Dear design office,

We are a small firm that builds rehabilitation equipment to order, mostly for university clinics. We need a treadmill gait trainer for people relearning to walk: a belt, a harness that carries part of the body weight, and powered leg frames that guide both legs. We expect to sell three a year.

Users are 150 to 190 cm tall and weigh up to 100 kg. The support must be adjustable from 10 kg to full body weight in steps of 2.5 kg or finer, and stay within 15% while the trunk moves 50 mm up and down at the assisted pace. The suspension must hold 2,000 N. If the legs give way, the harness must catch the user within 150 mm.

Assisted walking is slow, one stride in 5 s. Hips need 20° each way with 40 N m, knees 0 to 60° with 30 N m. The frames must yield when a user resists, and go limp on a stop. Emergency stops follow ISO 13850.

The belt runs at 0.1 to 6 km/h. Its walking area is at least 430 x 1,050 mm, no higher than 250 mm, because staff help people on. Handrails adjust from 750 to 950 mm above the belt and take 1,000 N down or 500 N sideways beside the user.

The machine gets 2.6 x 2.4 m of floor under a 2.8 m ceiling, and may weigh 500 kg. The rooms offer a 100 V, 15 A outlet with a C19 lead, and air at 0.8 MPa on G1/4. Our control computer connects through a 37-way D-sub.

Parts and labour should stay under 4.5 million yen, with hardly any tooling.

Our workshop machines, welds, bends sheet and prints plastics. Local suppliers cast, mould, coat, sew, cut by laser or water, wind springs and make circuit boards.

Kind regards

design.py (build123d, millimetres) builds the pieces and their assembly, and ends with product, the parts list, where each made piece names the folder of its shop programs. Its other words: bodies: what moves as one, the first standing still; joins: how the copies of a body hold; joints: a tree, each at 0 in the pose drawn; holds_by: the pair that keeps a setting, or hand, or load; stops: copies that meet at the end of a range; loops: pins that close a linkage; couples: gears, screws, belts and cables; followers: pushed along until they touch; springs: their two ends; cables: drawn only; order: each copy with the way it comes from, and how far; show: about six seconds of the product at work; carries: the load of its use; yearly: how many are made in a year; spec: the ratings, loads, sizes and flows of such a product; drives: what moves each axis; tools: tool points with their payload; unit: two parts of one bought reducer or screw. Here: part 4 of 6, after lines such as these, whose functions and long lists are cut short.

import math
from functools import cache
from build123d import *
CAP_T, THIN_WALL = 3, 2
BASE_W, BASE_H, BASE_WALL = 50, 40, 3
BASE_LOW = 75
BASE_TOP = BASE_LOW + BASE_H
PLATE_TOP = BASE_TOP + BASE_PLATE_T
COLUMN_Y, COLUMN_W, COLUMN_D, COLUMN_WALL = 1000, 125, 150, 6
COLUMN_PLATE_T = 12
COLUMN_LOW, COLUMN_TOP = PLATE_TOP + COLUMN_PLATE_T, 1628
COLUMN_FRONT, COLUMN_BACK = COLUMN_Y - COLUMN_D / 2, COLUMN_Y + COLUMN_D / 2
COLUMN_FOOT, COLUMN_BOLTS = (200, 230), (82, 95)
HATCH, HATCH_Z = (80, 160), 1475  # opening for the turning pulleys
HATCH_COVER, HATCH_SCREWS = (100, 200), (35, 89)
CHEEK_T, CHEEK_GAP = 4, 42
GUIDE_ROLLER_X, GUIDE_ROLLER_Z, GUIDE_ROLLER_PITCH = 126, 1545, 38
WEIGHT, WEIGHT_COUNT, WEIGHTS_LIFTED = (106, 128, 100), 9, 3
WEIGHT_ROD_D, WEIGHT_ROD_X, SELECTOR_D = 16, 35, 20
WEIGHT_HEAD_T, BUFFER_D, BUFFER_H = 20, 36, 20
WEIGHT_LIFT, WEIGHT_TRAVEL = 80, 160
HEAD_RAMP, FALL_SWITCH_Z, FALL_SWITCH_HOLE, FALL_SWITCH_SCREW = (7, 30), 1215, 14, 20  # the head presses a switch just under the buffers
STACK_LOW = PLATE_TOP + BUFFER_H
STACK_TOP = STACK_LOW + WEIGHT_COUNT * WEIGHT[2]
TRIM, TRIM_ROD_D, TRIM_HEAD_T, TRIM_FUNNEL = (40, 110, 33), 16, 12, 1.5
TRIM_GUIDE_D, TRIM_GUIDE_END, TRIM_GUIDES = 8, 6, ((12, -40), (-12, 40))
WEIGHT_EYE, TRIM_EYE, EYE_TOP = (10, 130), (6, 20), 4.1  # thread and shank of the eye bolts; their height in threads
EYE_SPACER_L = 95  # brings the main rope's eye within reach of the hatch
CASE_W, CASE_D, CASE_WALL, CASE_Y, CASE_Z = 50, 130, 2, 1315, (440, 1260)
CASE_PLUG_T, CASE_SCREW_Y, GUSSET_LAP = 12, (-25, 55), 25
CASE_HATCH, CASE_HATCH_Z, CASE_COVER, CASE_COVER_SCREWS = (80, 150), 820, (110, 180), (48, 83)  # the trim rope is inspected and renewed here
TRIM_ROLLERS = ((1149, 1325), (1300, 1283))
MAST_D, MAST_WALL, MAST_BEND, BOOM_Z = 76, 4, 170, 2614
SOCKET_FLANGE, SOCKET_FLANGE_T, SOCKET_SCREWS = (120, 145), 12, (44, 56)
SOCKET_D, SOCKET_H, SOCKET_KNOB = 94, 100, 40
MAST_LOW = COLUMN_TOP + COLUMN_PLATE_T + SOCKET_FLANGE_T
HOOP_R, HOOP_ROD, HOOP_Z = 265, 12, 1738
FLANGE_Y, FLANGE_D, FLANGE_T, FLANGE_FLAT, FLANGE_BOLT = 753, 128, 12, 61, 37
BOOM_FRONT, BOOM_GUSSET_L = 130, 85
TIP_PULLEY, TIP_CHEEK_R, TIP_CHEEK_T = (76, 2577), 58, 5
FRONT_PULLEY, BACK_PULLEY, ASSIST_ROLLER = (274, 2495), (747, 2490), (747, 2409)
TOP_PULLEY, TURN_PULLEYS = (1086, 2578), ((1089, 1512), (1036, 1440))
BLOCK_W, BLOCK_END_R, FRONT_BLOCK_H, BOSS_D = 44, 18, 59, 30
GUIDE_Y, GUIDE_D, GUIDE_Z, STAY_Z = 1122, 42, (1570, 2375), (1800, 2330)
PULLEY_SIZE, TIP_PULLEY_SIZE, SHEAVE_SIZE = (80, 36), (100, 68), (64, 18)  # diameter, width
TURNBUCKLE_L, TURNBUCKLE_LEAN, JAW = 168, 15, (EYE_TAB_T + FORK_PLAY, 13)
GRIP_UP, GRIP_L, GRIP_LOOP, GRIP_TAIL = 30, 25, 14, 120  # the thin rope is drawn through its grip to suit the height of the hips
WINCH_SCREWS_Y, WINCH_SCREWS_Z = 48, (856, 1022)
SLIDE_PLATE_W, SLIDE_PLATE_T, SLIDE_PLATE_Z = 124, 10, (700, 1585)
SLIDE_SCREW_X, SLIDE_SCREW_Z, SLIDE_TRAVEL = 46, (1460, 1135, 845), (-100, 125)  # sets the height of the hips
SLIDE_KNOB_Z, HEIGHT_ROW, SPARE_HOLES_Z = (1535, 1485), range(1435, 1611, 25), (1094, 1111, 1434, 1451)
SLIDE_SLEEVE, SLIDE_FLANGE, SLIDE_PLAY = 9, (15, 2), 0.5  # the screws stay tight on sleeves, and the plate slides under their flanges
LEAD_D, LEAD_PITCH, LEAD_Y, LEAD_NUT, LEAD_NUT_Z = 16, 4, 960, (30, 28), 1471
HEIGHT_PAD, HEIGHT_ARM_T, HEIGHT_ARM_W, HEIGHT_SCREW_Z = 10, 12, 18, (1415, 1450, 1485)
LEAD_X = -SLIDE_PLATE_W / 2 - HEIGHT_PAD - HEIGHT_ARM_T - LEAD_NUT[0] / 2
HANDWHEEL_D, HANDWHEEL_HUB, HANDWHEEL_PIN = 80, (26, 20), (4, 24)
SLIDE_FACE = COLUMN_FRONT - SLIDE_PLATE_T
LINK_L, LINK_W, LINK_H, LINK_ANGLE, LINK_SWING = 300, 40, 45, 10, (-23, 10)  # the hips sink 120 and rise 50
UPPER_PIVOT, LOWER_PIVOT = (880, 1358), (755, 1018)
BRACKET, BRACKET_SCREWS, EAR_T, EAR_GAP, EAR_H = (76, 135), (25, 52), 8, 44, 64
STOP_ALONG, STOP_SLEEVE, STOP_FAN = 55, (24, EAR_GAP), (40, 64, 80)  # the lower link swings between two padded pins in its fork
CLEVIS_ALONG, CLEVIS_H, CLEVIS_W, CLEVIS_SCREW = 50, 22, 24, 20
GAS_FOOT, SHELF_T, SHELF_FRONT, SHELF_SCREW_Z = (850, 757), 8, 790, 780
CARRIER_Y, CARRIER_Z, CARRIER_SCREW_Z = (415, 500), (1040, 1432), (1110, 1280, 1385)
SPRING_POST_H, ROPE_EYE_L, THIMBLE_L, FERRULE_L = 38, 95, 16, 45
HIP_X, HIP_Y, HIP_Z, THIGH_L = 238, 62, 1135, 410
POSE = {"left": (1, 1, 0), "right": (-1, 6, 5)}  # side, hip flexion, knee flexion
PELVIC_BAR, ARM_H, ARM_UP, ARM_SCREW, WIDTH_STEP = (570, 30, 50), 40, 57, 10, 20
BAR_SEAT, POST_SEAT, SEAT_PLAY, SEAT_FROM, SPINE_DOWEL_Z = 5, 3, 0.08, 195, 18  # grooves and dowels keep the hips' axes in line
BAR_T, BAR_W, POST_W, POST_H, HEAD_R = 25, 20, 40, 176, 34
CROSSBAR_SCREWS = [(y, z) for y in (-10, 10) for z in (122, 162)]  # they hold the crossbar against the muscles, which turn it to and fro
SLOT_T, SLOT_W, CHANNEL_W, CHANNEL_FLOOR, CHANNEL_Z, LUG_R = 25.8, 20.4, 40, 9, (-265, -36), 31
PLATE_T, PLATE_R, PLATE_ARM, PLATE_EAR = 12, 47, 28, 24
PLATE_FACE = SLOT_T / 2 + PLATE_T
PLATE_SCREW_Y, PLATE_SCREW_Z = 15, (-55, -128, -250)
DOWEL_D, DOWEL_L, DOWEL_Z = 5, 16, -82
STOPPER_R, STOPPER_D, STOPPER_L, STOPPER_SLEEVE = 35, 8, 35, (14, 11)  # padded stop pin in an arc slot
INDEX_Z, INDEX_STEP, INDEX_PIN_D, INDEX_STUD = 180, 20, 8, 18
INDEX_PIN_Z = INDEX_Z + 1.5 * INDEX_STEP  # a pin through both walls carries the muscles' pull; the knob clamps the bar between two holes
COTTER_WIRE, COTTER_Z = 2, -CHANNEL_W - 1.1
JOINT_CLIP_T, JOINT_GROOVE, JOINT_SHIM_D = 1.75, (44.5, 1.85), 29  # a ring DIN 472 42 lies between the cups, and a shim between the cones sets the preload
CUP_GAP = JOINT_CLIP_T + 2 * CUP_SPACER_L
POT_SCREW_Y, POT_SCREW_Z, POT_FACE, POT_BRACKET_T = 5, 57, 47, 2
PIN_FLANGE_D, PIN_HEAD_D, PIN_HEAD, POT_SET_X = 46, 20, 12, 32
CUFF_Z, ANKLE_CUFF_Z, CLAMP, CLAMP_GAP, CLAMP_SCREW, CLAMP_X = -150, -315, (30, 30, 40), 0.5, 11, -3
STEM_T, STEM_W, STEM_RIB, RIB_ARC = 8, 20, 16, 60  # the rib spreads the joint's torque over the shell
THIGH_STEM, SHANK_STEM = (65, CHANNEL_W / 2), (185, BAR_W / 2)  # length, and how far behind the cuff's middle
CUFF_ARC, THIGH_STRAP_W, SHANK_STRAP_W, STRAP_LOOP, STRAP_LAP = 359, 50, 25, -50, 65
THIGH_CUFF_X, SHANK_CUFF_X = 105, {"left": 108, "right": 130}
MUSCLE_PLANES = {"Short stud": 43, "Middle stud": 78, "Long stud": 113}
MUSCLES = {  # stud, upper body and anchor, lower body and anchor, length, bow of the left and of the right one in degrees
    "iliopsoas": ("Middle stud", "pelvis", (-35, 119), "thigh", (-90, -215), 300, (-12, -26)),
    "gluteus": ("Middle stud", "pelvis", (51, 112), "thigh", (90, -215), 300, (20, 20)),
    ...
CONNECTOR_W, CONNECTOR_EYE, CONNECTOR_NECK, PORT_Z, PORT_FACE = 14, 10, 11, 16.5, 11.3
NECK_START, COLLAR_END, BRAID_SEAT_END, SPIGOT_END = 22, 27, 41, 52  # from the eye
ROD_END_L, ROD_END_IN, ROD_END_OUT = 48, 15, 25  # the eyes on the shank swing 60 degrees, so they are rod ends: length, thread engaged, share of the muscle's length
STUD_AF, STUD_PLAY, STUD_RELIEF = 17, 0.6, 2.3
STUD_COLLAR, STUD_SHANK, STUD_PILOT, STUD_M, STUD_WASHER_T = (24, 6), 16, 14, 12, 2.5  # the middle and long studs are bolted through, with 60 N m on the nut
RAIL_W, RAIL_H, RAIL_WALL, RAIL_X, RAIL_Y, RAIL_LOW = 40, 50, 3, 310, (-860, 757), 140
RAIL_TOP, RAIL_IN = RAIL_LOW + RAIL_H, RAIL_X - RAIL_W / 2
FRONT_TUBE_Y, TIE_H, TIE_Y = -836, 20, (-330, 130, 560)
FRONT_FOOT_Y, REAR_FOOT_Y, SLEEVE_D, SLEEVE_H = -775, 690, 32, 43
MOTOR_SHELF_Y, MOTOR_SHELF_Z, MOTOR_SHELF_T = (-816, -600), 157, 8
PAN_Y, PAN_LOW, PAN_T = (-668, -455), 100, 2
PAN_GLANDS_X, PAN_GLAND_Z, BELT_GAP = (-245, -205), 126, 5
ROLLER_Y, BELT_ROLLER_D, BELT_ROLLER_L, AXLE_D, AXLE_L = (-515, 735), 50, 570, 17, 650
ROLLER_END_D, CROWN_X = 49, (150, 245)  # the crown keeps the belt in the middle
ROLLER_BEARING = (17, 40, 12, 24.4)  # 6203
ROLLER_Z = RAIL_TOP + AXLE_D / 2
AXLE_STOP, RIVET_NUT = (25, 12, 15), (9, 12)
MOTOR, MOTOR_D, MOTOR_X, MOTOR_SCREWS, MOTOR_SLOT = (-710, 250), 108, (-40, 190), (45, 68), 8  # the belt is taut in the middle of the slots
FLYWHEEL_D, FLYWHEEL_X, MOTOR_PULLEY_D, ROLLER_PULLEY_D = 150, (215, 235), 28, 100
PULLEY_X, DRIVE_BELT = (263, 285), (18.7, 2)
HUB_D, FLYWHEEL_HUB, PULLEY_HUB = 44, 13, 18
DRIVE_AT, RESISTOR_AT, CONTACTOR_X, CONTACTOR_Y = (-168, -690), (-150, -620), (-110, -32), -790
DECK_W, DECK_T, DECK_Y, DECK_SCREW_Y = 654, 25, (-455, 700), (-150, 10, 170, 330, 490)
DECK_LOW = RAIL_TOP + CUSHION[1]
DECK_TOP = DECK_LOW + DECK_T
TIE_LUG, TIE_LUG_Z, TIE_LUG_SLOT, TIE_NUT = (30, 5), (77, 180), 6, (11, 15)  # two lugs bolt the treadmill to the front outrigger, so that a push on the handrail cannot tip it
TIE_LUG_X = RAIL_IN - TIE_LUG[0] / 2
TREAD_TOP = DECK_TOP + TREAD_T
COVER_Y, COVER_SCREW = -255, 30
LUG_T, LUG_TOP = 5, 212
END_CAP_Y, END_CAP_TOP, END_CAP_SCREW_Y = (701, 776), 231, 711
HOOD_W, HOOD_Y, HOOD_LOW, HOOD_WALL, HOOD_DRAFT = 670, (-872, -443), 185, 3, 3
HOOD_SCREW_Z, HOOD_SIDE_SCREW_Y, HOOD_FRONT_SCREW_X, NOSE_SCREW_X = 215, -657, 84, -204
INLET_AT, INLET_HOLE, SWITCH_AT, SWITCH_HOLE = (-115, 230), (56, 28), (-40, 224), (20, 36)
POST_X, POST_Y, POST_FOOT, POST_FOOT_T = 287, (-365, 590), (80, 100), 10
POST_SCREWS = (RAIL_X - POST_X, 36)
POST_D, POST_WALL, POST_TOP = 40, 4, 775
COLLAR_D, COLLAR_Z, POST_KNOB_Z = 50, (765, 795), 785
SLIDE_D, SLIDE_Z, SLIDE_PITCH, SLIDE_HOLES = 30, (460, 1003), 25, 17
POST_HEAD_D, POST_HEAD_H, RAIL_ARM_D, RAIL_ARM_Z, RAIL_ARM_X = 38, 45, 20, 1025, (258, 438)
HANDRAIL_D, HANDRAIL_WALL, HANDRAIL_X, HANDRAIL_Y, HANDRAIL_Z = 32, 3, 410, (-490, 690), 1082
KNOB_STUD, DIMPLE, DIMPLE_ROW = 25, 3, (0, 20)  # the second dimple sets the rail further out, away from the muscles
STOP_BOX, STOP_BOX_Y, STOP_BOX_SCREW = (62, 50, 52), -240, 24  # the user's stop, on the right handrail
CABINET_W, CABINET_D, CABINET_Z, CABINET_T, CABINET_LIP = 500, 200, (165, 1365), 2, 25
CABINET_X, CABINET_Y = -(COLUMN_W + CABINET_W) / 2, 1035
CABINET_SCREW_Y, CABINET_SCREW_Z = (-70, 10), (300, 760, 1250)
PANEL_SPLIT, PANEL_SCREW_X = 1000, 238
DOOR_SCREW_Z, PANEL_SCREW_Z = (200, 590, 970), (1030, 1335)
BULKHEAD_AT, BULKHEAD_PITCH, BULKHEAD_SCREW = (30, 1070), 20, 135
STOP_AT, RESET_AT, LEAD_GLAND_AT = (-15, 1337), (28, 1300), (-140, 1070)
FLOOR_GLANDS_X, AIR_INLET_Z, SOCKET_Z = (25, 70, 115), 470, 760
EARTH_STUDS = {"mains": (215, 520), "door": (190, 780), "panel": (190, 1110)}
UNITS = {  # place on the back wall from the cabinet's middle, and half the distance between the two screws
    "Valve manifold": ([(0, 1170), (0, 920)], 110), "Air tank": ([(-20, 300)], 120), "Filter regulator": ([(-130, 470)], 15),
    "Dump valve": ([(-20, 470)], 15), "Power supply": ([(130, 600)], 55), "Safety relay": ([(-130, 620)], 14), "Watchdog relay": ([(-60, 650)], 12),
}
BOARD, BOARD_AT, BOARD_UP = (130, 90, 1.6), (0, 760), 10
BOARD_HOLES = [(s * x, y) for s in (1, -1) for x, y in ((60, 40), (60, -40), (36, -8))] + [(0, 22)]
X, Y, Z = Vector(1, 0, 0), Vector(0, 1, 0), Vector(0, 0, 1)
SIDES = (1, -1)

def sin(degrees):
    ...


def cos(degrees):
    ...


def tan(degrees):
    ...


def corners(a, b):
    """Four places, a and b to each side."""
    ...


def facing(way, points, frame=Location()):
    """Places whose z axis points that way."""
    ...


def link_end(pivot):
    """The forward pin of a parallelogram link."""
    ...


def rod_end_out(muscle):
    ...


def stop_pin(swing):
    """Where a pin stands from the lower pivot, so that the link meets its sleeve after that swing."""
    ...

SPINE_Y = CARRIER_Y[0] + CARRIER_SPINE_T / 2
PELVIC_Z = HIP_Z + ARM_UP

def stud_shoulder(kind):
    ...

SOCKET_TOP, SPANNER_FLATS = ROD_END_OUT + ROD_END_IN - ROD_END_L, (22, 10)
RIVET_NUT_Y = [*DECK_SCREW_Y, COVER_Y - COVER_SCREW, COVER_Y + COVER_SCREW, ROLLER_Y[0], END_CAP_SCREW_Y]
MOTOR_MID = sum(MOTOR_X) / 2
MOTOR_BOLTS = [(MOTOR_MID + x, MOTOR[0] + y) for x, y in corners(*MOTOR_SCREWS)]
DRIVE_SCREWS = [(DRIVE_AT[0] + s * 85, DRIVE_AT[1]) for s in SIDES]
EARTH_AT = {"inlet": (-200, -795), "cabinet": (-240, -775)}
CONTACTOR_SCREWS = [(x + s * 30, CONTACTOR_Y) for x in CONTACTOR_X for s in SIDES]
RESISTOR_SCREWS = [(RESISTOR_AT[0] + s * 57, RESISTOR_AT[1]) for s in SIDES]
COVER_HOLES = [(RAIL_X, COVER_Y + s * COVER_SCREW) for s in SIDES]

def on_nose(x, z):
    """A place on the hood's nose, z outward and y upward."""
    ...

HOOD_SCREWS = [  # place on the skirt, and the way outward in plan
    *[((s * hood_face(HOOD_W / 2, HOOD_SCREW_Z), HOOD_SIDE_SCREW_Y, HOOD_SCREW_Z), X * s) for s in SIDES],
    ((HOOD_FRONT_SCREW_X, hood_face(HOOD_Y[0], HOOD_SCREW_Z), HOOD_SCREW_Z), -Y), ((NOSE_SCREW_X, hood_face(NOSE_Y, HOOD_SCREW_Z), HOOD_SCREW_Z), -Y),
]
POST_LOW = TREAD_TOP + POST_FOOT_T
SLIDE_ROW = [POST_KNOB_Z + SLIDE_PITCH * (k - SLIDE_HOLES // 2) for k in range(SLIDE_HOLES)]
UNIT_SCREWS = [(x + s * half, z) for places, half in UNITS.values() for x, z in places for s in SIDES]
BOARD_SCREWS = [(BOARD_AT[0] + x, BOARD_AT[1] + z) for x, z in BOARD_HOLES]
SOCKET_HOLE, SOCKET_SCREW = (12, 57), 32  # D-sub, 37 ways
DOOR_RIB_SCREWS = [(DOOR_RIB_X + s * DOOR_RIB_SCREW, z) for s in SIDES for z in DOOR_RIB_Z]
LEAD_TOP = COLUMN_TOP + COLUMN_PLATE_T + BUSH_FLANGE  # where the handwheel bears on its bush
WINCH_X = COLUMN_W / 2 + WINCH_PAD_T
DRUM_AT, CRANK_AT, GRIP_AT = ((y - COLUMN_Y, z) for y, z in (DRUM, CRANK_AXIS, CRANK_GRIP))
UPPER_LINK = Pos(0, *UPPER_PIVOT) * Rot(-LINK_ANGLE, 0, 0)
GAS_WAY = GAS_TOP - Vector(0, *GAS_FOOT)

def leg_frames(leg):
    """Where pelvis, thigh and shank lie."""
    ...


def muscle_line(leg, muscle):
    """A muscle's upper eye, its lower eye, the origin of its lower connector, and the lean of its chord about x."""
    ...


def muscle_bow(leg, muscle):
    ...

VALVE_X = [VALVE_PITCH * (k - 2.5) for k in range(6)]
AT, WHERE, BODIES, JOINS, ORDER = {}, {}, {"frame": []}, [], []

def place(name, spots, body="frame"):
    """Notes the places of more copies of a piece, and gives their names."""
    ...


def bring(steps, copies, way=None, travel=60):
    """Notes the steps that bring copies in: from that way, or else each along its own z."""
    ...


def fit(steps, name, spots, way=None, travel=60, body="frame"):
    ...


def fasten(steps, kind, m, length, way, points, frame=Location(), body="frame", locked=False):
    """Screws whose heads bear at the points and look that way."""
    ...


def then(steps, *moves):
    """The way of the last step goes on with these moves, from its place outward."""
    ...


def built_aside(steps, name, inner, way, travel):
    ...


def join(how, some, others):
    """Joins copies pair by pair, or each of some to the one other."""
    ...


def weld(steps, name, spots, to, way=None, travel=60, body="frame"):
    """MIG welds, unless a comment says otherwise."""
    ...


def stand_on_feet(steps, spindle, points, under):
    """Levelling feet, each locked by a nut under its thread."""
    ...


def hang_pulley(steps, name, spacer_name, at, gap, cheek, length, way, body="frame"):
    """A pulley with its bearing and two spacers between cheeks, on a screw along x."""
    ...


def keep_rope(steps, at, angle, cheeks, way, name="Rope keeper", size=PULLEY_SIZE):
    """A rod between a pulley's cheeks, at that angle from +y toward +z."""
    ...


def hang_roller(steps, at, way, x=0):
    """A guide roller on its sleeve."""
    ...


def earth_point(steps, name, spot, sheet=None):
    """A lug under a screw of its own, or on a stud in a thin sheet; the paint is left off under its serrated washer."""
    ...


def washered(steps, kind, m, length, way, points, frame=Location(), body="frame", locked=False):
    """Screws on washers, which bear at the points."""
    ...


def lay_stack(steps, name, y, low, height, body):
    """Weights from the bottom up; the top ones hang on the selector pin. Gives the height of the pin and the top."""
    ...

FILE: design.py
def lay_column(steps):
    rods_at = [(s * WEIGHT_ROD_X, COLUMN_Y) for s in SIDES]
    rods = fit(steps, "Weight rod", [Pos(*p, PLATE_TOP) for p in rods_at])
    fasten(steps, "Cap", 8, 25, -Z, [(*p, BASE_TOP) for p in rods_at])
    pads = fit(steps, "Buffer", [Pos(*p, PLATE_TOP) for p in rods_at], Z, 1550)
    join("glue", pads, ["Base plate-1"])
    blocks, pin_z, top = lay_stack(steps, "Weight block", COLUMN_Y, STACK_LOW, WEIGHT[2], "counterweight")
    join("rests", blocks[:1] * 2, pads)
    fit(steps, "Selector rod", [Pos(0, COLUMN_Y, top)], Z, 900, "counterweight")
    join("rests", fit(steps, "Weight head", [Pos(0, COLUMN_Y, top)], Z, 550, "counterweight"), blocks[-1:])
    fit(steps, "Eye spacer", [Pos(0, COLUMN_Y, top + WEIGHT_HEAD_T)], Z, 40, "counterweight")
    fit(steps, "Weight eye", [Pos(0, COLUMN_Y, top + WEIGHT_HEAD_T + EYE_SPACER_L) * Rot(0, 0, 90)], Z, WEIGHT_EYE[1] + 5, "counterweight")  # with thread lock
    stop = STACK_TOP + WEIGHT_HEAD_T + WEIGHT_TRAVEL
    buffers = fit(steps, "Buffer", [Pos(*p, stop) for p in rods_at], Z, 300)
    collars = fit(steps, "Shaft collar", [Pos(*p, stop + BUFFER_H) for p in rods_at], Z, 300)
    join("clamp", collars, rods)
    join("glue", buffers, collars)

    tower, cheek_x = [], [s * (CHEEK_GAP + CHEEK_T) / 2 for s in SIDES]
    column = fit(tower, "Column", [Pos(0, COLUMN_Y, 0)])
    weld(tower, "Column foot", [Pos(0, COLUMN_Y, PLATE_TOP)], column, -Z)
    head = weld(tower, "Column head", [Pos(0, COLUMN_Y, COLUMN_TOP)], column)
    weld(tower, "Winch pad", [Pos(COLUMN_W / 2, COLUMN_Y, 0)], column, X)
    weld(tower, "Roller block", [Pos(COLUMN_W / 2, ROPE_UP, GUIDE_ROLLER_Z)], column, X)
    gussets = weld(tower, "Upper gusset", [Pos(x, COLUMN_BACK, CASE_Z[1]) for x in cheek_x], column, Y)
    gussets += weld(tower, "Lower gusset", [Pos(s * (CASE_W + CHEEK_T) / 2, COLUMN_BACK, CASE_Z[0]) for s in SIDES], column, Y)
    weld(tower, "Weight case", [Pos(0, CASE_Y, CASE_Z[0])], gussets, Y)
    join("press", fit(tower, "Link bush", [Pos(LEAD_X, LEAD_Y, COLUMN_TOP + COLUMN_PLATE_T)], Z, 20), head)
    stack, plug_z, floor = [], (CASE_Z[0] + CASE_PLUG_T / 2, CASE_Z[1] - CASE_PLUG_T / 2), CASE_Z[0] + CASE_PLUG_T
    plug = fit(stack, "Case plug", [Pos(0, CASE_Y, plug_z[0])])
    fit(stack, "Trim guide", [Pos(x, CASE_Y + y, floor) for x, y in TRIM_GUIDES], Z, 20)
    trims, trim_pin_z, trim_top = lay_stack(stack, "Trim weight", CASE_Y, floor, TRIM[2], "trim weight")
    join("rests", trims[:1], plug)
    fit(stack, "Trim rod", [Pos(0, CASE_Y, trim_top)], Z, 700, "trim weight")
    join("rests", fit(stack, "Trim head", [Pos(0, CASE_Y, trim_top)], Z, 400, "trim weight"), trims[-1:])
    fit(stack, "Trim eye", [Pos(0, CASE_Y, trim_top + TRIM_HEAD_T) * Rot(0, 0, 90)], Z, 25, "trim weight")  # with thread lock
    fit(stack, "Case plug", [Pos(0, CASE_Y, plug_z[1])], Z, 20)
    built_aside(tower, "trim stack", stack, -Z, 830)
    for s in SIDES:
        fasten(tower, "Button", 5, 10, X * s, [(s * CASE_W / 2, CASE_Y + y, z) for y in CASE_SCREW_Y for z in plug_z])
    lid = Pos(-CASE_W / 2, CASE_Y, CASE_HATCH_Z)
    fit(tower, "Case cover", [lid], -X)
    fasten(tower, "Cap", 3, 5, -X, [(-CASE_WALL, y, z) for y, z in corners(*CASE_COVER_SCREWS)], lid)
    built_aside(steps, "column", tower, Z, 1550)
    fasten(steps, "Cap", 12, 25, Z, [(x, COLUMN_Y + y, COLUMN_LOW) for x, y in corners(*COLUMN_BOLTS)])
    for weights, y, z, body in ((blocks, COLUMN_Y + WEIGHT[1] / 2, pin_z, "counterweight"), (trims, CASE_Y + TRIM[1] / 2, trim_pin_z, "trim weight")):
        pin, magnet = (place(name, facing(Y, [(0, y, z)]), body) for name in ("Selector pin", "Selector magnet"))
        bring(steps, pin + magnet, Y, 100)
        join("magnet", magnet, [weights[-WEIGHTS_LIFTED]])
    for at in TRIM_ROLLERS:
        hang_roller(steps, at, Z)

    hatch = []
    cover = fit(hatch, "Hatch cover", [Pos(0, COLUMN_BACK, HATCH_Z)], Y)
    cheeks = weld(hatch, "Turn cheek", [Pos(x, *TURN_PULLEYS[0]) for x in cheek_x], cover, Y, 120)
    for at, angle, way in zip(TURN_PULLEYS, (-90, 90), (Y, -Y)):
        keep_rope(hatch, at, angle, cheeks, way)
    for at, way in zip(TURN_PULLEYS, (Y, -Y)):
        hang_pulley(hatch, "Pulley", "Pulley spacer", at, CHEEK_GAP, CHEEK_T, 65, way)
    built_aside(steps, "turning pulleys", hatch, Y, 100)
    fasten(steps, "Button", 6, 10, Y, [(x, COLUMN_BACK + CHEEK_T, HATCH_Z + z) for x, z in corners(*HATCH_SCREWS)])

    for s in SIDES:
        hang_roller(steps, (ROPE_UP + s * GUIDE_ROLLER_PITCH / 2, GUIDE_ROLLER_Z), X, GUIDE_ROLLER_X)
    winch = Pos(WINCH_X, COLUMN_Y, 0)
    bring(steps, place("Winch frame", [winch]) + place("Winch drum", [winch], "drum") + place("Winch crank", [winch], "crank")
          + place("Winch grip", facing(X, [(159, *GRIP_AT)], winch), "crank"), X)
    fasten(steps, "Cap", 8, 16, X, [(6, s * WINCH_SCREWS_Y, z) for s in SIDES for z in WINCH_SCREWS_Z], winch)


def lay_slide(steps):
    face, edge = Pos(0, SLIDE_FACE, 0), Pos(-SLIDE_PLATE_W / 2 - HEIGHT_PAD, SLIDE_FACE + SLIDE_PLATE_T / 2, 0)
    slots = [(s * SLIDE_SCREW_X, z) for s in SIDES for z in SLIDE_SCREW_Z]
    fit(steps, "Slide plate", [face], -Y)
    fit(steps, "Slide sleeve", facing(-Y, [(x, SLIDE_PLATE_T, z) for x, z in slots], face), None, 15)
    fasten(steps, "Button", 6, 20, -Y, [(x, -SLIDE_PLAY - SLIDE_FLANGE[1], z) for x, z in slots], face, locked=True)
    fit(steps, "Index knob", facing(-Y, [(0, 0, SLIDE_KNOB_Z[0])], face), None, 20)
    jack, top = [], Pos(LEAD_X, LEAD_Y, LEAD_TOP)
    weld(jack, "Lead nut", [Pos(LEAD_X, LEAD_Y, LEAD_NUT_Z)], fit(jack, "Height arm", [edge], -X), -X)
    spindle = fit(jack, "Lead screw", [top], Z, 130)
    built_aside(steps, "lead screw", jack, -Z, 130)
    fasten(steps, "Cap", 5, 25, -X, [(-HEIGHT_ARM_T, 0, z) for z in HEIGHT_SCREW_Z], edge, locked=True)
    wheel = fit(steps, "Handwheel", [top], Z, 25)
    pin = fit(steps, "Handwheel pin", facing(-X, [(HANDWHEEL_PIN[1] / 2, 0, HANDWHEEL_HUB[1] / 2)], top), None, 30)
    join("press", pin * 2, wheel + spindle)


def lay_mast(steps):
    socket_group, cheek_x = [], [s * (CHEEK_GAP + CHEEK_T) / 2 for s in SIDES]
    flange = fit(socket_group, "Socket flange", [Pos(0, COLUMN_Y, MAST_LOW - SOCKET_FLANGE_T)])
    socket = weld(socket_group, "Mast socket", [Pos(0, COLUMN_Y, MAST_LOW)], flange)
    spokes_at = [Pos(0, COLUMN_Y, HOOP_Z) * Rot(0, 0, 90 * k + SPOKE_TURN) * Rot(0, 90, 0) * Pos(0, 0, SOCKET_D / 2) for k in range(4)]
    spokes = weld(socket_group, "Hoop spoke", spokes_at, socket)
    weld(socket_group, "Hoop", [Pos(0, COLUMN_Y, HOOP_Z)], spokes)
    weld(socket_group, "Anchor tab", [ANCHOR_TAB], socket)
    built_aside(steps, "socket", socket_group, X, 200)
    fasten(steps, "Cap", 10, 25, Z, [(x, COLUMN_Y + y, MAST_LOW) for x, y in corners(*SOCKET_SCREWS)])

    upright = []
    mast = fit(upright, "Mast", [Pos(0, COLUMN_Y, MAST_LOW)])
    weld(upright, "Boom flange", [Pos(0, FLANGE_Y + FLANGE_T / 2, BOOM_Z)], mast, -Y)
    keep_rope(upright, TOP_PULLEY, 0, weld(upright, "Mast cheek", [Pos(x, *TOP_PULLEY) for x in cheek_x], mast, Y), Y)
    stays = weld(upright, "Guide stay", [Pos(0, COLUMN_Y, z) for z in STAY_Z], mast, Y)
    tube = weld(upright, "Guide tube", [Pos(0, GUIDE_Y, GUIDE_Z[0])], stays, Y)
    join("press", fit(upright, "Rope bush", [Pos(0, GUIDE_Y, GUIDE_Z[1])], Z, 11), tube)
    then(upright, Y * 80)
    hang_pulley(upright, "Pulley", "Pulley spacer", TOP_PULLEY, CHEEK_GAP, CHEEK_T, 65, Z)
    built_aside(steps, "mast", upright, Z, 110)
    fit(steps, "Lock knob", facing(X, [(SOCKET_D / 2, COLUMN_Y, MAST_LOW + SOCKET_KNOB)]), None, 20)

    jib = []
    boom = fit(jib, "Boom", [Pos(0, BOOM_FRONT, BOOM_Z)])
    flange = weld(jib, "Boom flange", [Pos(0, FLANGE_Y - FLANGE_T / 2, BOOM_Z)], boom, Y)
    cheeks = [weld(jib, "Tip cheek", [Pos(s * (MAST_D + TIP_CHEEK_T) / 2, *TIP_PULLEY)], boom, X * s)[0] for s in SIDES]
    keep_rope(jib, TIP_PULLEY, 135, cheeks, -Y, "Tip keeper", TIP_PULLEY_SIZE)
    hang_pulley(jib, "Tip pulley", "Tip spacer", TIP_PULLEY, MAST_D, TIP_CHEEK_T, 100, -Z)
    rear = weld(jib, "Rear block", [Pos(0, BACK_PULLEY[0], BOOM_Z - FLANGE_FLAT)], flange, -Z)
    weld(jib, "Boom gusset", [Pos(0, FLANGE_Y - FLANGE_T, BOOM_Z - MAST_D / 2)], boom + flange + rear, -Y, 30)
    block_top = Pos(0, FRONT_PULLEY[0], FRONT_PULLEY[1] + FRONT_BLOCK_H)
    front = weld(jib, "Front block", [block_top], weld(jib, "Hanger boss", [block_top], boom, -Z), -Z)
    for at, fork, way in ((FRONT_PULLEY, front, Y), (BACK_PULLEY, rear, -Y)):
        keep_rope(jib, at, 90, fork, way)
        hang_pulley(jib, "Pulley", "Pulley spacer", at, CHEEK_GAP, CHEEK_T, 65, way)
    hang_roller(jib, ASSIST_ROLLER, -Y)
    built_aside(steps, "boom", jib, -Y, 60)
    for side in SIDES:
        bolts = [(side * FLANGE_BOLT, BOOM_Z + s * FLANGE_BOLT) for s in SIDES]
        fasten(steps, "Cap", 10, 40, -Y, [(x, FLANGE_Y - FLANGE_T, z) for x, z in bolts])
        then(steps, X * side * 100)
        fit(steps, "Lock nut", facing(Y, [(x, FLANGE_Y + FLANGE_T, z) for x, z in bolts]), None, 18)
        then(steps, X * side * 100)


def on_back_wall(x, z):
    return Plane((CABINET_X + x, CABINET_Y + CABINET_D / 2 - CABINET_T, z), x_dir=X, z_dir=-Y).location


def on_panel(x, z):
    return Plane((CABINET_X + x, CABINET_Y - CABINET_D / 2 - CABINET_T, z), x_dir=X, z_dir=-Y).location


def through_wall(steps, name, spot, nut_name="Gland nut", wall=CABINET_T):
    """A threaded part in a sheet, with its nut behind."""
    fit(steps, name, [spot])
    fit(steps, nut_name, [spot * Pos(0, 0, -wall) * Rot(180, 0, 0)], None, 45)


def lay_cabinet(steps):
    box, home, back = [], Pos(CABINET_X, CABINET_Y, 0), CABINET_D / 2
    shell_copy = fit(box, "Cabinet shell", [home])
    weld(box, "Cabinet roof", [home * Pos(0, 0, CABINET_Z[1])], shell_copy)  # TIG
    weld(box, "Cabinet floor", [home * Pos(0, 0, CABINET_Z[0] - CABINET_T)], shell_copy, -Z)
    standoffs = fit(box, "Board standoff", [on_back_wall(x, z) * Pos(0, 0, -CABINET_T) for x, z in BOARD_SCREWS], Y, 15)
    join("press", standoffs, shell_copy)
    for s in SIDES:
        join("press", fit(box, "Clinch nut M4", facing(Y, [(s * PANEL_SCREW_X, CABINET_T - back, z) for z in DOOR_SCREW_Z + PANEL_SCREW_Z], home), None, 10), shell_copy)
        then(box, -X * s * 40, -Y * 60)
    for name, at in EARTH_STUDS.items():
        earth_point(box, f"shell {name}", on_back_wall(*at) * Rot(0, 0, -90), shell_copy)
    built_aside(steps, "cabinet", box, -X, 60)
    fasten(steps, "Button", 6, 8, -X, [(CABINET_W / 2 - CABINET_T, y, z) for y in CABINET_SCREW_Y for z in CABINET_SCREW_Z], home)
    then(steps, -X * 60, -Y * 250)
    bring(steps, place("Fall switch", [FALL_SWITCH_AT]) + place("Fall switch plunger", [FALL_SWITCH_AT], "fall plunger"), -X, 40)
    then(steps, -Y * 250)
    fasten(steps, "Button", 5, 10, Z, [(s * FALL_SWITCH_SCREW, 0, 3) for s in SIDES], FALL_SWITCH_AT)
    then(steps, -X * 60, -Y * 250)
    for x in FLOOR_GLANDS_X:
        through_wall(steps, "Cable gland", facing(-Z, [(x, 0, CABINET_Z[0] - CABINET_T)], home)[0])
    through_wall(steps, "Air inlet", facing(-X, [(-CABINET_W / 2, 68, AIR_INLET_Z)], home)[0])
    socket = home * Plane((-CABINET_W / 2, 0, SOCKET_Z), x_dir=-Y, z_dir=-X).location
    fit(steps, "Signal socket", [socket])
    fasten(steps, "Cap", 3, 6, Z, [(0, s * SOCKET_SCREW, 1) for s in SIDES], socket)
    fit(steps, "Socket nut", facing(-Z, [(0, s * SOCKET_SCREW, -CABINET_T) for s in SIDES], socket), None, 10)
    for name, (places, _) in UNITS.items():
        for at in places:
            unit = place(name, [on_back_wall(*at)])
            valves = [on_back_wall(*at) * Pos(x, 20, 0) for x in VALVE_X if name == "Valve manifold"]
            bring(steps, unit + place("Muscle regulator", valves), -Y, 200)
            fit(steps, "Pressure sensor", [valve * Pos(0, 20, 55) for valve in valves], None, 10)
    fasten(steps, "Button", 5, 10, Y, [(x, back, z) for x, z in UNIT_SCREWS], home)
    board = on_back_wall(*BOARD_AT) * Pos(0, 0, BOARD_UP - CABINET_T)
    fit(steps, "Signal board", [board], None, 200)
    fasten(steps, "Cap", 3, 6, Z, [(x, y, BOARD[2]) for x, y in BOARD_HOLES], board)

    front, door, face = [], [], home * Pos(0, -CABINET_D / 2, 0)
    sheets = {"panel": (front, fit(front, "Valve panel", [face], -Y)), "door": (door, fit(door, "Cabinet door", [face], -Y))}
    for name, (group, sheet) in sheets.items():
        x, z = EARTH_STUDS[name]
        earth_point(group, name, face * Plane((x, 0, z), x_dir=-Z, z_dir=Y).location, sheet)
    nuts = fit(front, "Clinch nut M4", facing(Y, [(BULKHEAD_AT[0] + s * BULKHEAD_SCREW, 0, BULKHEAD_AT[1]) for s in SIDES], face), None, 10)
    join("press", nuts, sheets["panel"][1])
    fit(front, "Hose bulkhead", [on_panel(*BULKHEAD_AT)])
    fasten(front, "Button", 4, 8, Z, [(s * BULKHEAD_SCREW, 0, 4) for s in SIDES], on_panel(*BULKHEAD_AT))
    for name, at in (("Stop button", STOP_AT), ("Reset button", RESET_AT)):
        through_wall(front, name, on_panel(*at), "Button nut")
    through_wall(front, "Cable gland", on_panel(*LEAD_GLAND_AT))
    stiffener = []
    rib = fit(stiffener, "Door rib", [face], Y)
    join("press", fit(stiffener, "Clinch nut M4", facing(Y, [(x, CABINET_T, z) for x, z in DOOR_RIB_SCREWS], face), None, 15), rib)
    built_aside(door, "door rib", stiffener, Y, 30)
    fasten(door, "Button", 4, 8, -Y, [(x, -CABINET_T, z) for x, z in DOOR_RIB_SCREWS], face)
    built_aside(steps, "valve panel", front, -Y, 60)
    built_aside(steps, "door", door, -Y, 60)
    fasten(steps, "Button", 4, 8, -Y, [(s * PANEL_SCREW_X, -CABINET_T, z) for s in SIDES for z in DOOR_SCREW_Z + PANEL_SCREW_Z], face)


def bearing_rings(steps, name, spot, outer_body, inner_body, way):
    """Gives the outer and the inner ring of a bearing that turns."""
    rings = place(name + " outer ring", [spot], outer_body) + place(name + " inner ring", [spot], inner_body)
    bring(steps, rings, way, 60)
    return rings[:1], rings[1:]


def lay_treadmill(steps):
    mill, z = [], RAIL_LOW + RAIL_H / 2
    rails = fit(mill, "Side rail", [Pos(s * RAIL_X, 0, z) for s in SIDES])
    front = weld(mill, "Front tube", [Pos(0, FRONT_TUBE_Y, z)], rails)
    weld(mill, "Tie tube", [Pos(0, y, RAIL_LOW + TIE_H / 2 + 4) for y in TIE_Y], rails)
    weld(mill, "Motor shelf", [Pos(0, MOTOR_SHELF_Y[0], MOTOR_SHELF_Z)], rails + front)
    weld(mill, "Nose floor", [Pos(0, FRONT_TUBE_Y - RAIL_W / 2, RAIL_TOP - 2 * RAIL_WALL)], front, -Y)
    pan = weld(mill, "Belly pan", [Pos(0, PAN_Y[0], PAN_LOW)], rails, -Z)
    for name, y in zip(("Pan front", "Pan back"), PAN_Y):
        weld(mill, name, [Pos(0, y, PAN_LOW)], pan, -Z, 110)
    for s, rail in zip(SIDES, rails):
        weld(mill, "Outrigger cap", [Pos(s * RAIL_X, RAIL_Y[0] - CAP_T / 2, z) * Rot(0, 90, 0) * Rot(0, 0, 90)], [rail], -Y)
        weld(mill, "Tension lug", [Pos(s * RAIL_X, RAIL_Y[1], RAIL_LOW)], [rail], Y)
        weld(mill, "Tie lug", [Pos(s * TIE_LUG_X, -BASE_W / 2, 0)], [rail], -Z)
        weld(mill, "Foot sleeve", [Pos(s * FRONT_FOOT_X, FRONT_FOOT_Y, RAIL_LOW)], [rail], X * s)
        weld(mill, "Weld nut", facing(-Z, [(s * RAIL_X, REAR_FOOT_Y, RAIL_LOW)]), [rail])
        weld(mill, "Post pad", [Pos(s * POST_X, y, RAIL_TOP) for y in POST_Y], [rail])
        weld(mill, "Axle stop", [Pos(s * RAIL_X, ROLLER_Y[0] + AXLE_D / 2, RAIL_TOP)], [rail])
        join("crimp", fit(mill, "Rivet nut", [Pos(s * RAIL_X, y, RAIL_TOP - RIVET_NUT[1]) for y in RIVET_NUT_Y], Z, 15), [rail])
    for (at, out), tube in zip(HOOD_SCREWS, rails + front + front):
        rim = Vector(at[0], at[1], RAIL_TOP) + out * ((HOOD_SCREW_Z - RAIL_TOP) * tan(HOOD_DRAFT) - HOOD_WALL / cos(HOOD_DRAFT))
        tab, inward = weld(mill, "Hood tab", [Plane(rim, x_dir=out, z_dir=Z).location], [tube]), -out * cos(HOOD_DRAFT) - Z * sin(HOOD_DRAFT)
        join("press", fit(mill, "Clinch nut M5", facing(inward, [Vector(at) + inward * (HOOD_WALL + CAP_T)]), None, 10), tab)
    for spot in facing(Y, [(x, PAN_Y[1] + PAN_T, PAN_GLAND_Z) for x in PAN_GLANDS_X]):
        through_wall(mill, "Cable gland", spot, wall=PAN_T)
    stand_on_feet(mill, "Treadmill foot spindle", [(s * FRONT_FOOT_X, FRONT_FOOT_Y) for s in SIDES], RAIL_LOW)
    for s, rail in zip(SIDES, rails):
        fit(mill, "Cushion", [Pos(s * RAIL_X, 0, RAIL_TOP)])

    bed = []
    deck = fit(bed, "Deck", [Pos(0, 0, DECK_LOW)])
    join("glue", fit(bed, "Nip guard", [Pos(0, DECK_Y[0], DECK_LOW)], -Z), deck)
    for y, body, axle_name in zip(ROLLER_Y, ("front roller", "rear roller"), ("Front axle", "Rear axle")):
        roll, spot = [], Plane((0, y, ROLLER_Z), x_dir=Z, z_dir=X).location
        tube = fit(roll, "Belt roller", [spot], body=body)
        shaft = fit(roll, axle_name, [spot], X, 650)
        for s in SIDES:
            seat = facing(X * s, [(s * (BELT_ROLLER_L / 2 - ROLLER_BEARING[2] - 2), y, ROLLER_Z)])[0]
            outer, inner = bearing_rings(roll, "Roller bearing", seat, body, "frame", X * s)
            join("press", outer + inner, tube + shaft)
        if body == "front roller":
            wheel = Plane((PULLEY_X[0], y, ROLLER_Z), x_dir=Z, z_dir=X).location
            fit(roll, "Roller pulley", [wheel], X, 100, body)
            fasten(roll, "Set", 6, 10, X, [(ROLLER_END_D / 2 + 10, 0, -6)], wheel, body, locked=True)
        built_aside(bed, body, roll, Y if y > 0 else -Y, 60)
    fit(bed, "Running belt", [Pos(0, ROLLER_Y[0], ROLLER_Z)], -X, 600)

    motor, engine = [], Pos(MOTOR_MID, *MOTOR)
    bring(motor, place("Motor stator", [engine]) + place("Motor rotor", [engine], "motor rotor"), Z)
    for name, x, screw_at in zip(("Flywheel", "Motor pulley"), FLYWHEEL_X, (-FLYWHEEL_HUB / 2, PULLEY_HUB / 2)):
        wheel = Plane((x, *MOTOR), x_dir=Z, z_dir=X).location
        fit(motor, name, [wheel], X, 100, "motor rotor")
        fasten(motor, "Set", 6, 10, X, [(AXLE_D / 2 + 10, 0, screw_at)], wheel, "motor rotor", locked=True)
    built_aside(bed, "motor", motor, Z, 60)
    fit(bed, "Drive belt", [Pos(sum(PULLEY_X) / 2, ROLLER_Y[0], ROLLER_Z)], X, 90)
    built_aside(mill, "bed", bed, Z, 120)
    shelf = MOTOR_SHELF_Z + MOTOR_SHELF_T
    washered(mill, "Cap", 8, 16, Z, [(x, y, shelf + 5) for x, y in MOTOR_BOLTS], locked=True)
    fasten(mill, "Button", 6, 30, Z, [(s * RAIL_X, ROLLER_Y[0], RAIL_TOP + AXLE_D) for s in SIDES], locked=True)
    fasten(mill, "Cap", 8, 40, Y, [(s * RAIL_X, RAIL_Y[1] + LUG_T, ROLLER_Z) for s in SIDES])
    fasten(mill, "Countersunk", 6, 45, Z, [(s * RAIL_X, y, DECK_TOP) for s in SIDES for y in DECK_SCREW_Y], locked=True)
    fit(mill, "Belt drive", [Pos(*DRIVE_AT, shelf)])
    fit(mill, "Contactor", [Pos(x, CONTACTOR_Y, shelf) for x in CONTACTOR_X])
    fit(mill, "Braking resistor", [Pos(*RESISTOR_AT, shelf)])
    fasten(mill, "Button", 5, 10, Z, [(x, y, shelf + 3) for x, y in DRIVE_SCREWS + CONTACTOR_SCREWS + RESISTOR_SCREWS], locked=True)
    for name, at in EARTH_AT.items():
        earth_point(mill, name, Pos(*at, shelf))
    for hand in ("Left", "Right"):
        fit(mill, f"{hand} tread", [Pos(0, 0, DECK_TOP)])
    for s, hand in zip(SIDES, ("Left", "Right")):
        fit(mill, "Socket cover", [Pos(s * POST_X, COVER_Y, TREAD_TOP) * Rot(0, 0, 90 - 90 * s)])
        fasten(mill, "Button", 6, 50, Z, [(s * x, y, TREAD_TOP + CAP_T) for x, y in COVER_HOLES])
        fit(mill, f"{hand} end cap", [Pos(s * RAIL_X, END_CAP_SCREW_Y, RAIL_TOP)])
        washered(mill, "Cap", 6, 45, Z, [(s * RAIL_X, END_CAP_SCREW_Y, END_CAP_TOP - 9)])
    cover = []
    hood = fit(cover, "Hood", [Location()])
    join("snap", fit(cover, "Mains inlet", [on_nose(*INLET_AT)]) + fit(cover, "Mains switch", [on_nose(*SWITCH_AT)]), hood)
    built_aside(mill, "hood", cover, Z, 220)
    for at, out in HOOD_SCREWS:
        fasten(mill, "Button", 5, 10, out * cos(HOOD_DRAFT) + Z * sin(HOOD_DRAFT), [at])
    built_aside(steps, "treadmill", mill, Z, 150)
    stand_on_feet(steps, "Treadmill foot spindle", [(s * RAIL_X, REAR_FOOT_Y) for s in SIDES], RAIL_LOW - 13)
    washered(steps, "Cap", 8, 16, -Y, [(s * TIE_LUG_X, -BASE_W / 2 - TIE_LUG[1], BASE_LOW + BASE_H / 2) for s in SIDES], locked=True)


def lay_parallel_bars(steps):
    for s in SIDES:
        turn, clamps = Rot(0, 0, 90 - 90 * s), []
        for y in POST_Y:
            stand, home = [], Pos(s * POST_X, y, 0)
            foot = fit(stand, "Post foot", [home * Pos(0, 0, TREAD_TOP)])
            post = weld(stand, "Post", [home * Pos(0, 0, POST_LOW)], foot)
            weld(stand, "Post collar", [home * Pos(0, 0, POST_TOP) * turn], post)
            built_aside(steps, f"post {len(AT['Post'])}", stand, Z, 60)
            fasten(steps, "Button", 8, 50, Z, [(u, v, POST_LOW) for u, v in corners(*POST_SCREWS)], home, locked=True)
            fit(steps, "Post slide", [home * Pos(0, 0, SLIDE_Z[1])], Z, 340)
            fit(steps, "Hand knob", facing(X * s, [(s * COLLAR_D / 2, 0, POST_KNOB_Z)], home))
            fit(steps, "Post head", [home * Pos(0, 0, SLIDE_Z[1])])
            fasten(steps, "Button", 8, 20, -X * s, [(-s * SLIDE_D / 2, 0, SLIDE_ROW[-1])], home)
            then(steps, -Y * 100)
            fit(steps, "Rail arm", [Plane((s * RAIL_ARM_X[0], y, RAIL_ARM_Z), x_dir=-Y, z_dir=X * s).location])
            clamps += fit(steps, "Rail clamp", [Pos(s * HANDRAIL_X, y, HANDRAIL_Z)], X * s)
            fit(steps, "Hand knob", facing(-Y, [(s * x, y - RAIL_ARM_D / 2 + DIMPLE - KNOB_STUD, RAIL_ARM_Z) for x in (POST_X, HANDRAIL_X)]))
        rail = fit(steps, "Handrail", [Pos(s * HANDRAIL_X, HANDRAIL_Y[0], HANDRAIL_Z)], -Y, 1200)
        fasten(steps, "Set", 6, 6, Z, [(s * HANDRAIL_X, y, HANDRAIL_Z + HANDRAIL_D / 2 + 6) for y in POST_Y])
        for y, way in zip(HANDRAIL_Y, (-Y, Y)):
            join("press", fit(steps, "Rail plug", facing(way, [(s * HANDRAIL_X, y, HANDRAIL_Z)])), rail)
    box = place("Stop box", [STOP_BOX_AT])
    bring(steps, box + place("Stop box button", [STOP_BOX_AT * Pos(0, 0, STOP_BOX[2])]), Z, 30)
    join("clamp", box + fit(steps, "Stop box saddle", [STOP_BOX_AT], -Z, 30), rail)
    fasten(steps, "Button", 5, 10, -Z, [(s * STOP_BOX_SCREW, 0, -3) for s in SIDES], STOP_BOX_AT)


def pin_through(steps, at, body):
    """Its lock nut is drawn up only snug, so that the ears leave the link free."""
    fit(steps, "Link pin", facing(X, [(EAR_GAP / 2 + EAR_T, *at)]), None, 80, body)
    fit(steps, "Lock nut", facing(-X, [(-EAR_GAP / 2 - EAR_T, *at)]), None, 20, body)

def lay_parallelogram(steps):
    face, ear_x = Pos(0, SLIDE_FACE, 0), [s * (EAR_GAP + EAR_T) / 2 for s in SIDES]
    fit(steps, "Gas shelf", [face * Pos(0, 0, GAS_FOOT[1] - CLEVIS_H)], -Y)
    fasten(steps, "Cap", 8, 16, -Y, [(s * BRACKET_SCREWS[0], -SHELF_T, SHELF_SCREW_Z) for s in SIDES], face)
    clevises = {"frame": Pos(0, GAS_FOOT[0], GAS_FOOT[1] - CLEVIS_H), "upper link": UPPER_LINK * Pos(0, -CLEVIS_ALONG, -LINK_H / 2) * Rot(0, 180, 0)}

    def clevis(steps, body):
        fit(steps, "Gas clevis", [clevises[body]], None, 30, body)
        fasten(steps, "Button", 6, 16, Z, [(0, s * CLEVIS_SCREW, 8) for s in SIDES], clevises[body], body)

    levels = (("Upper", UPPER_PIVOT), ("Lower", LOWER_PIVOT))
    for level, pivot in levels:
        fork = []
        weld(fork, f"{level} ear", [Pos(x, *pivot) for x in ear_x], fit(fork, "Bracket base", [face * Pos(0, 0, pivot[1])]), -Y)
        built_aside(steps, f"{level.lower()} fork", fork, -Y, 200)
        fasten(steps, "Cap", 8, 16, -Y, [(x, -EAR_T, pivot[1] + z) for x, z in corners(*BRACKET_SCREWS)], face)
    clevis(steps, "frame")
    strut = Plane((0, *GAS_FOOT), x_dir=X, z_dir=GAS_WAY).location
    bring(steps, place("Gas spring rod", [strut], "gas rod") + place("Gas spring cylinder", [strut * Pos(0, 0, GAS_WAY.length) * Rot(0, 180, 0)], "gas cylinder"), Z, 30)
    then(steps, -Y * 250)
    for level, pivot in levels:
        lever, body = [], f"{level.lower()} link"
        bar = fit(lever, f"{level} link", [Pos(0, *pivot) * Rot(-LINK_ANGLE, 0, 0)], body=body)
        for s in SIDES:
            join("press", fit(lever, "Link bush", facing(X * s, [(s * LINK_W / 2, *at) for at in (pivot, link_end(pivot))]), body=body), bar)
        if body in clevises:
            clevis(lever, body)
        built_aside(steps, body, lever, Z * sin(LINK_ANGLE) - Y * cos(LINK_ANGLE), 120)
        pin_through(steps, pivot, "frame")
    for swing, way in zip(LINK_SWING, (-Z, Z)):
        at = [a + b for a, b in zip(LOWER_PIVOT, stop_pin(swing))]
        fit(steps, "Stop sleeve", facing(X, [(-STOP_SLEEVE[1] / 2, *at)]), way, 50)
        pin_through(steps, at, "frame")
    for body, spot in clevises.items():
        head = spot * Plane((CLEVIS_W / 2, 0, CLEVIS_H), x_dir=-Z, z_dir=X).location
        pin = fit(steps, "Clevis pin", [head], None, 30, body)
        join("snap", fit(steps, "Clevis clip", [head * Pos(0, 0, -CLEVIS_W - 1)], -Plane(head).x_dir, 12, body), pin)

    frame, home = [], Pos(0, SPINE_Y, 0)
    fit(frame, "Carrier spine", [home], body="carrier")
    for s in SIDES:
        fit(frame, "Carrier plate", [home * Pos(s * (EAR_GAP + EAR_T) / 2, 0, 0)], X * s, body="carrier")
        fasten(frame, "Button", 8, 20, X * s, [(s * (EAR_GAP / 2 + EAR_T), 0, z) for z in CARRIER_SCREW_Z], home, "carrier")
    fit(frame, "Spring post", [home * Pos(0, 0, CARRIER_Z[1])], body="carrier")
    built_aside(steps, "carrier", frame, -Y, 200)
    for pivot in (UPPER_PIVOT, LOWER_PIVOT):
        pin_through(steps, link_end(pivot), "carrier")
    fit(steps, "Assist spring", [Plane(SPRING_FOOT, x_dir=X, z_dir=SPRING_WAY).location], None, 30, "carrier")
    fit(steps, "Rope thimble", facing(EYE_ACROSS, [ROPE_EYE - EYE_ACROSS * THIMBLE_L / 2]))
    fit(steps, "Rope ferrule", facing(SPRING_WAY, [ROPE_EYE + SPRING_WAY * ROPE_EYE_L]))
    fit(steps, "Turnbuckle", [TURNBUCKLE_AT])
    fasten(steps, "Cap", 6, 20, X, [(JAW[1] / 2, 0, 0)], TURNBUCKLE_AT)
    fit(steps, "Jaw nut", facing(-X, [(-JAW[1] / 2, 0, 0)], TURNBUCKLE_AT), None, 12)
    fit(steps, "Rope grip", [TURNBUCKLE_AT * Pos(0, 0, TURNBUCKLE_L + GRIP_UP)])
    bar = Pos(0, CARRIER_Y[0], PELVIC_Z)
    join("press", fit(steps, "Plate dowel", facing(-Y, [(0, DOWEL_L / 2, s * SPINE_DOWEL_Z) for s in SIDES], bar), None, 12, "carrier"), ["Carrier spine-1"])
    fit(steps, "Pelvic bar", [bar], -Y, body="carrier")
    fasten(steps, "Cap", 8, 45, -Y, [(x, -PELVIC_BAR[1], z) for x, z in corners(ARM_SCREW, ARM_SCREW)], bar, "carrier")
    fit(steps, "Pelvic arm", [Pos(s * HIP_X, HIP_Y, PELVIC_Z) for s in SIDES], -Y, body="carrier")
    washered(steps, "Cap", 8, 45, Y, [(x, 0, z) for x, z in corners(HIP_X, ARM_SCREW)], bar, "carrier")


def body_of(leg, part):
    return "carrier" if part == "pelvis" else f"{leg} {part}"


def lay_cuff(steps, size, frame, side, seat, z, centre, body):
    """A cuff whose middle lies centre from the machine's; a clamp holds its stem on the back of the link, at (seat, z)."""
    (x, y), (_, behind), width = seat, *((THIGH_STEM, THIGH_STRAP_W) if size == "Thigh" else (SHANK_STEM, SHANK_STRAP_W))
    cuff, rear, clamp_at = [], Plane(frame).y_dir, frame * Pos(side * x, y, z)
    middle = frame * Pos(side * (centre - HIP_X), y - behind, z) * Rot(0, 90 - 90 * side, 0)
    back = fit(cuff, f"{size} shell", [middle * Rot(0, 0, 90)], body=body)
    bar = weld(cuff, f"{size} stem", [middle], back, rear, body=body)  # TIG
    join("glue", fit(cuff, f"{size} cuff", [middle], -rear, body=body), back)
    straps = place(f"{size} strap", [middle * Pos(0, 0, s * (STEM_T + width + 2) / 2) for s in SIDES], body)
    cuff += [{"put": [strap], "in_place": "wound"} for strap in straps]
    join("glue", straps, back)
    built_aside(steps, f"cuff {bar[0].lower()}", cuff, rear, 240)
    fit(steps, "Cuff clamp", [clamp_at], rear, 30, body)
    fasten(steps, "Cap", 6, 40, Y, [(0, CLAMP_GAP + CLAMP[1], s * CLAMP_SCREW) for s in SIDES], clamp_at, body)


def lay_leg(steps, leg):
    side, frames = POSE[leg][0], leg_frames(leg)
    out, turn = X * side, Rot(0, 0, 90 - 90 * side)
    heads = {"thigh": ("pelvis", "Hip post", frames["pelvis"]), "shank": ("thigh", "Thigh bar", frames["thigh"] * Pos(0, 0, -THIGH_L))}
    bars = {}
    for part, (above, name, head) in heads.items():
        bars[part], upper, lower = [], body_of(leg, above), body_of(leg, part)
        bar = fit(bars[part], name, [head * turn], out, body=upper)
        between = lambda t: facing(out, [(-side * t / 2, 0, 0)], head)
        join("snap", fit(bars[part], "Joint circlip", between(JOINT_CLIP_T), None, 30, upper), bar)
        for s in (-side, side):
            fit(bars[part], "Cup spacer", facing(X * s, [(s * JOINT_CLIP_T / 2, 0, 0)], head), None, 30, upper)
            cup, _ = bearing_rings(bars[part], "Joint bearing", facing(X * s, [(s * CUP_GAP / 2, 0, 0)], head)[0], upper, lower, X * s)
            join("press", cup, bar)
            if s != side:
                fit(bars[part], "Joint shim", between(CUP_GAP), None, 30, lower)
        stopper = fit(bars[part], "Stopper", facing(out, [(side * (1 - BAR_T / 2), 0, STOPPER_R)], head), body=upper)
        join("press", stopper, bar)
        join("glue", fit(bars[part], "Stopper sleeve", facing(out, [(side * BAR_T / 2, 0, STOPPER_R)], head), None, 20, upper), stopper)
    built_aside(steps, f"{leg} hip post", bars["thigh"], -Y, 60)
    fasten(steps, "Cap", 8, 50, -Y, [(0, POST_SEAT - POST_W / 2, ARM_UP + s * ARM_SCREW) for s in SIDES], frames["pelvis"], "carrier")
    fit(steps, "Pelvic crossbar", [frames["pelvis"] * Pos(side * (BAR_T + PLATE_T) / 2, 0, 0)], out, body="carrier")
    fasten(steps, "Cap", 8, 30, out, [(side * (BAR_T / 2 + PLATE_T), *at) for at in CROSSBAR_SCREWS], frames["pelvis"], "carrier", locked=True)
    for part, (above, _, head) in heads.items():
        frame, upper, body = frames[part], body_of(leg, above), body_of(leg, part)
        channel = fit(steps, "Leg channel", [frame * turn], -out, 40, body)
        dowels = facing(out, [(side * (SLOT_T - DOWEL_L) / 2, s * PLATE_SCREW_Y, DOWEL_Z) for s in SIDES], frame)
        join("press", fit(steps, "Plate dowel", dowels, None, 12, body), channel)
        if part == "thigh":
            built_aside(steps, f"{leg} thigh bar", bars["shank"], out, 40)
        else:
            fit(steps, "Shank bar", [frame], out, 40, body)
        fit(steps, f"{part.capitalize()} plate", [frame * Pos(side * (SLOT_T + PLATE_T) / 2, 0, 0)], out, 30, body)
        fasten(steps, "Button", 5, 20, out, [(side * PLATE_FACE, s * PLATE_SCREW_Y, z) for s in SIDES for z in PLATE_SCREW_Z], frame, body, locked=True)
        pin = frame * Plane((side * PLATE_FACE, 0, 0), x_dir=-Y, z_dir=out).location
        fit(steps, "Joint pin", [pin], None, 60, body)
        fit(steps, "Lock nut", facing(-out, [(-side * (SLOT_T / 2 + CHANNEL_FLOOR), 0, 0)], frame), None, 15, body)
        index = frame * Plane((0, CHANNEL_W / 2, -INDEX_PIN_Z), x_dir=Z, z_dir=Y).location
        index_pin = fit(steps, "Index pin", [index], None, 200, body)
        join("snap", fit(steps, "Spring cotter", [index * Pos(0, 0, COTTER_Z)], -Plane(frame).z_dir, 20, body), index_pin)
        then(steps, -Y * 100)
        fit(steps, "Index knob", facing(-Y, [(0, -BAR_W / 2 - INDEX_STUD, -INDEX_Z)], frame), None, 20, body)
        sensor, pot = [], head * Plane((side * POT_FACE, 0, 0), x_dir=Y * side, z_dir=out).location
        fit(sensor, "Pot bracket", [head * turn], out, body=upper)
        bring(sensor, place("Potentiometer", [pot], upper) + place("Potentiometer shaft", [pot], body), out, 30)
        fit(sensor, "Pot nut", [pot * Pos(0, 0, -POT_BRACKET_T) * Rot(180, 0, 0)], None, 20, upper)
        built_aside(steps, f"{leg} {part} sensor", sensor, out, 20)
        fasten(steps, "Cap", 4, 10, out, [(side * (BAR_T / 2 + POT_BRACKET_T), s * POT_SCREW_Y, POT_SCREW_Z) for s in SIDES], head, upper)
        fasten(steps, "Set", 4, 6, X, [(9, 0, POT_SET_X - PLATE_FACE)], pin, body, locked=True)
        seats = [("Thigh", (CLAMP_X, CHANNEL_W / 2), CUFF_Z, THIGH_CUFF_X)] if part == "thigh" else [
            ("Shank", (CLAMP_X, CHANNEL_W / 2), CUFF_Z, SHANK_CUFF_X[leg]), ("Shank", (0, BAR_W / 2), ANKLE_CUFF_Z, SHANK_CUFF_X[leg])]
        for size, seat, z, centre in seats:
            lay_cuff(steps, size, frame, side, seat, z, centre, body)


def lay_muscles(steps, leg):
    side, frames = POSE[leg][0], leg_frames(leg)
    out = X * side
    for muscle, (kind, upper, a, lower, b, *_) in sorted(MUSCLES.items(), key=lambda m: MUSCLE_PLANES[m[1][0]]):
        studs, anchors_of_muscle = [], []
        for part, at in ((upper, a), (lower, b)):
            face = PLATE_FACE - (SLOT_T - BAR_T) / 2 * (part == "pelvis")
            spot, body = facing(out, [(side * face, *at)], frames[part])[0], body_of(leg, part)
            studs.append((spot, body))
            anchors_of_muscle += fit(steps, kind, [spot], None, 35, body)
            if kind != "Short stud":
                behind = spot * Pos(0, 0, -PLATE_T) * Rot(180, 0, 0)
                for name, up in (("Stud washer", 0), ("Stud nut", STUD_WASHER_T)):
                    fit(steps, name, [behind * Pos(0, 0, up)], None, 20 - up, body)
                    if part != "pelvis" and at[0] > 0:
                        then(steps, Y * 90, out * 200)
        top, bottom, seat, lean = muscle_line(leg, muscle)
        bow, name, tube = muscle_bow(leg, muscle), f"{leg} {muscle}", []
        forward = Rot(0, 0, 180 * (a[0] > 0 or upper == "thigh"))  # ports look toward the link; the one of the vastus looks away, to clear the hip's sensor
        head, tail = Pos(top) * Rot(lean + bow, 0, 0) * forward, Pos(seat) * Rot(lean - bow + 180, 0, 0)
        along = lambda start: (tail * Pos(0, 0, -start)).position
        lower_end = lambda start: Pos(along(start)) * Rot(lean, 0, 0)
        inlet = fit(tube, "Inlet connector", [head], body=f"{name} head")
        soft = [place(f"{name.capitalize()} {what}", [lower_end(start)], f"{name} head")[0] for what, start in (("bladder", BRAID_SEAT_END), ("braid", COLLAR_END))]
        tube.append({"put": soft[:1], "in_place": "threaded"})
        end = fit(tube, "Socket connector" if rod_end_out(muscle) else "End connector", [tail], None, 30, f"{name} tail")
        for spot, connector_copy, body in ((head, inlet, f"{name} head"), (tail, end, f"{name} tail")):
            join("crimp", fit(tube, "Clamp ring", [spot * Pos(0, 0, -SPIGOT_END)], None, 110, body), connector_copy)
        tube.append({"put": soft[1:], "in_place": "threaded"})  # under the loose rings, which are swaged then
        if rod_end_out(muscle):
            fit(tube, "Rod end nut", [tail * Pos(0, 0, SOCKET_TOP)], None, 10, f"{name} tail")
            fit(tube, "Rod end", [tail * Pos(0, 0, ROD_END_OUT)], None, 25, f"{name} tail")
        join("crimp", soft, inlet)
        port = Plane((head * Pos(0, PORT_FACE, -PORT_Z)).position, x_dir=Plane(head).z_dir, z_dir=Plane(head).y_dir).location
        ELBOWS[name] = fit(tube, "Elbow", [port], None, 10, f"{name} head")[0]
        built_aside(steps, name, tube, out, 25)
        for (spot, body), anchor in zip(studs, anchors_of_muscle):
            clip = spot * Pos(0, 0, stud_shoulder(kind) + CONNECTOR_W + 2 * STUD_PLAY)
            join("snap", fit(steps, "Eye clip", [clip], -Plane(clip).x_dir, 14, body), [anchor])
        MUSCLE_JOINTS.append({"name": f"{name} eye", "type": "hinge", "on": studs[0][1], "moves": f"{name} head", "at": top, "axis": X})
        MUSCLE_JOINTS.append({"name": f"{name} contraction", "type": "slide", "on": f"{name} head", "moves": f"{name} tail", "at": (top + bottom) / 2, "axis": (top - bottom).normalized()})
        MUSCLE_LOOPS.append({"between": [f"{name} tail", studs[1][1]], "at": bottom, "axis": X})
        for copy, start in zip(soft, (BRAID_SEAT_END, COLLAR_END)):
            AIR_SPRINGS.append({"copy": copy, "from": [f"{name} tail", along(start)], "to": [f"{name} head", (head * Pos(0, 0, -start)).position]})
        MUSCLE_ENDS[name] = inlet + end
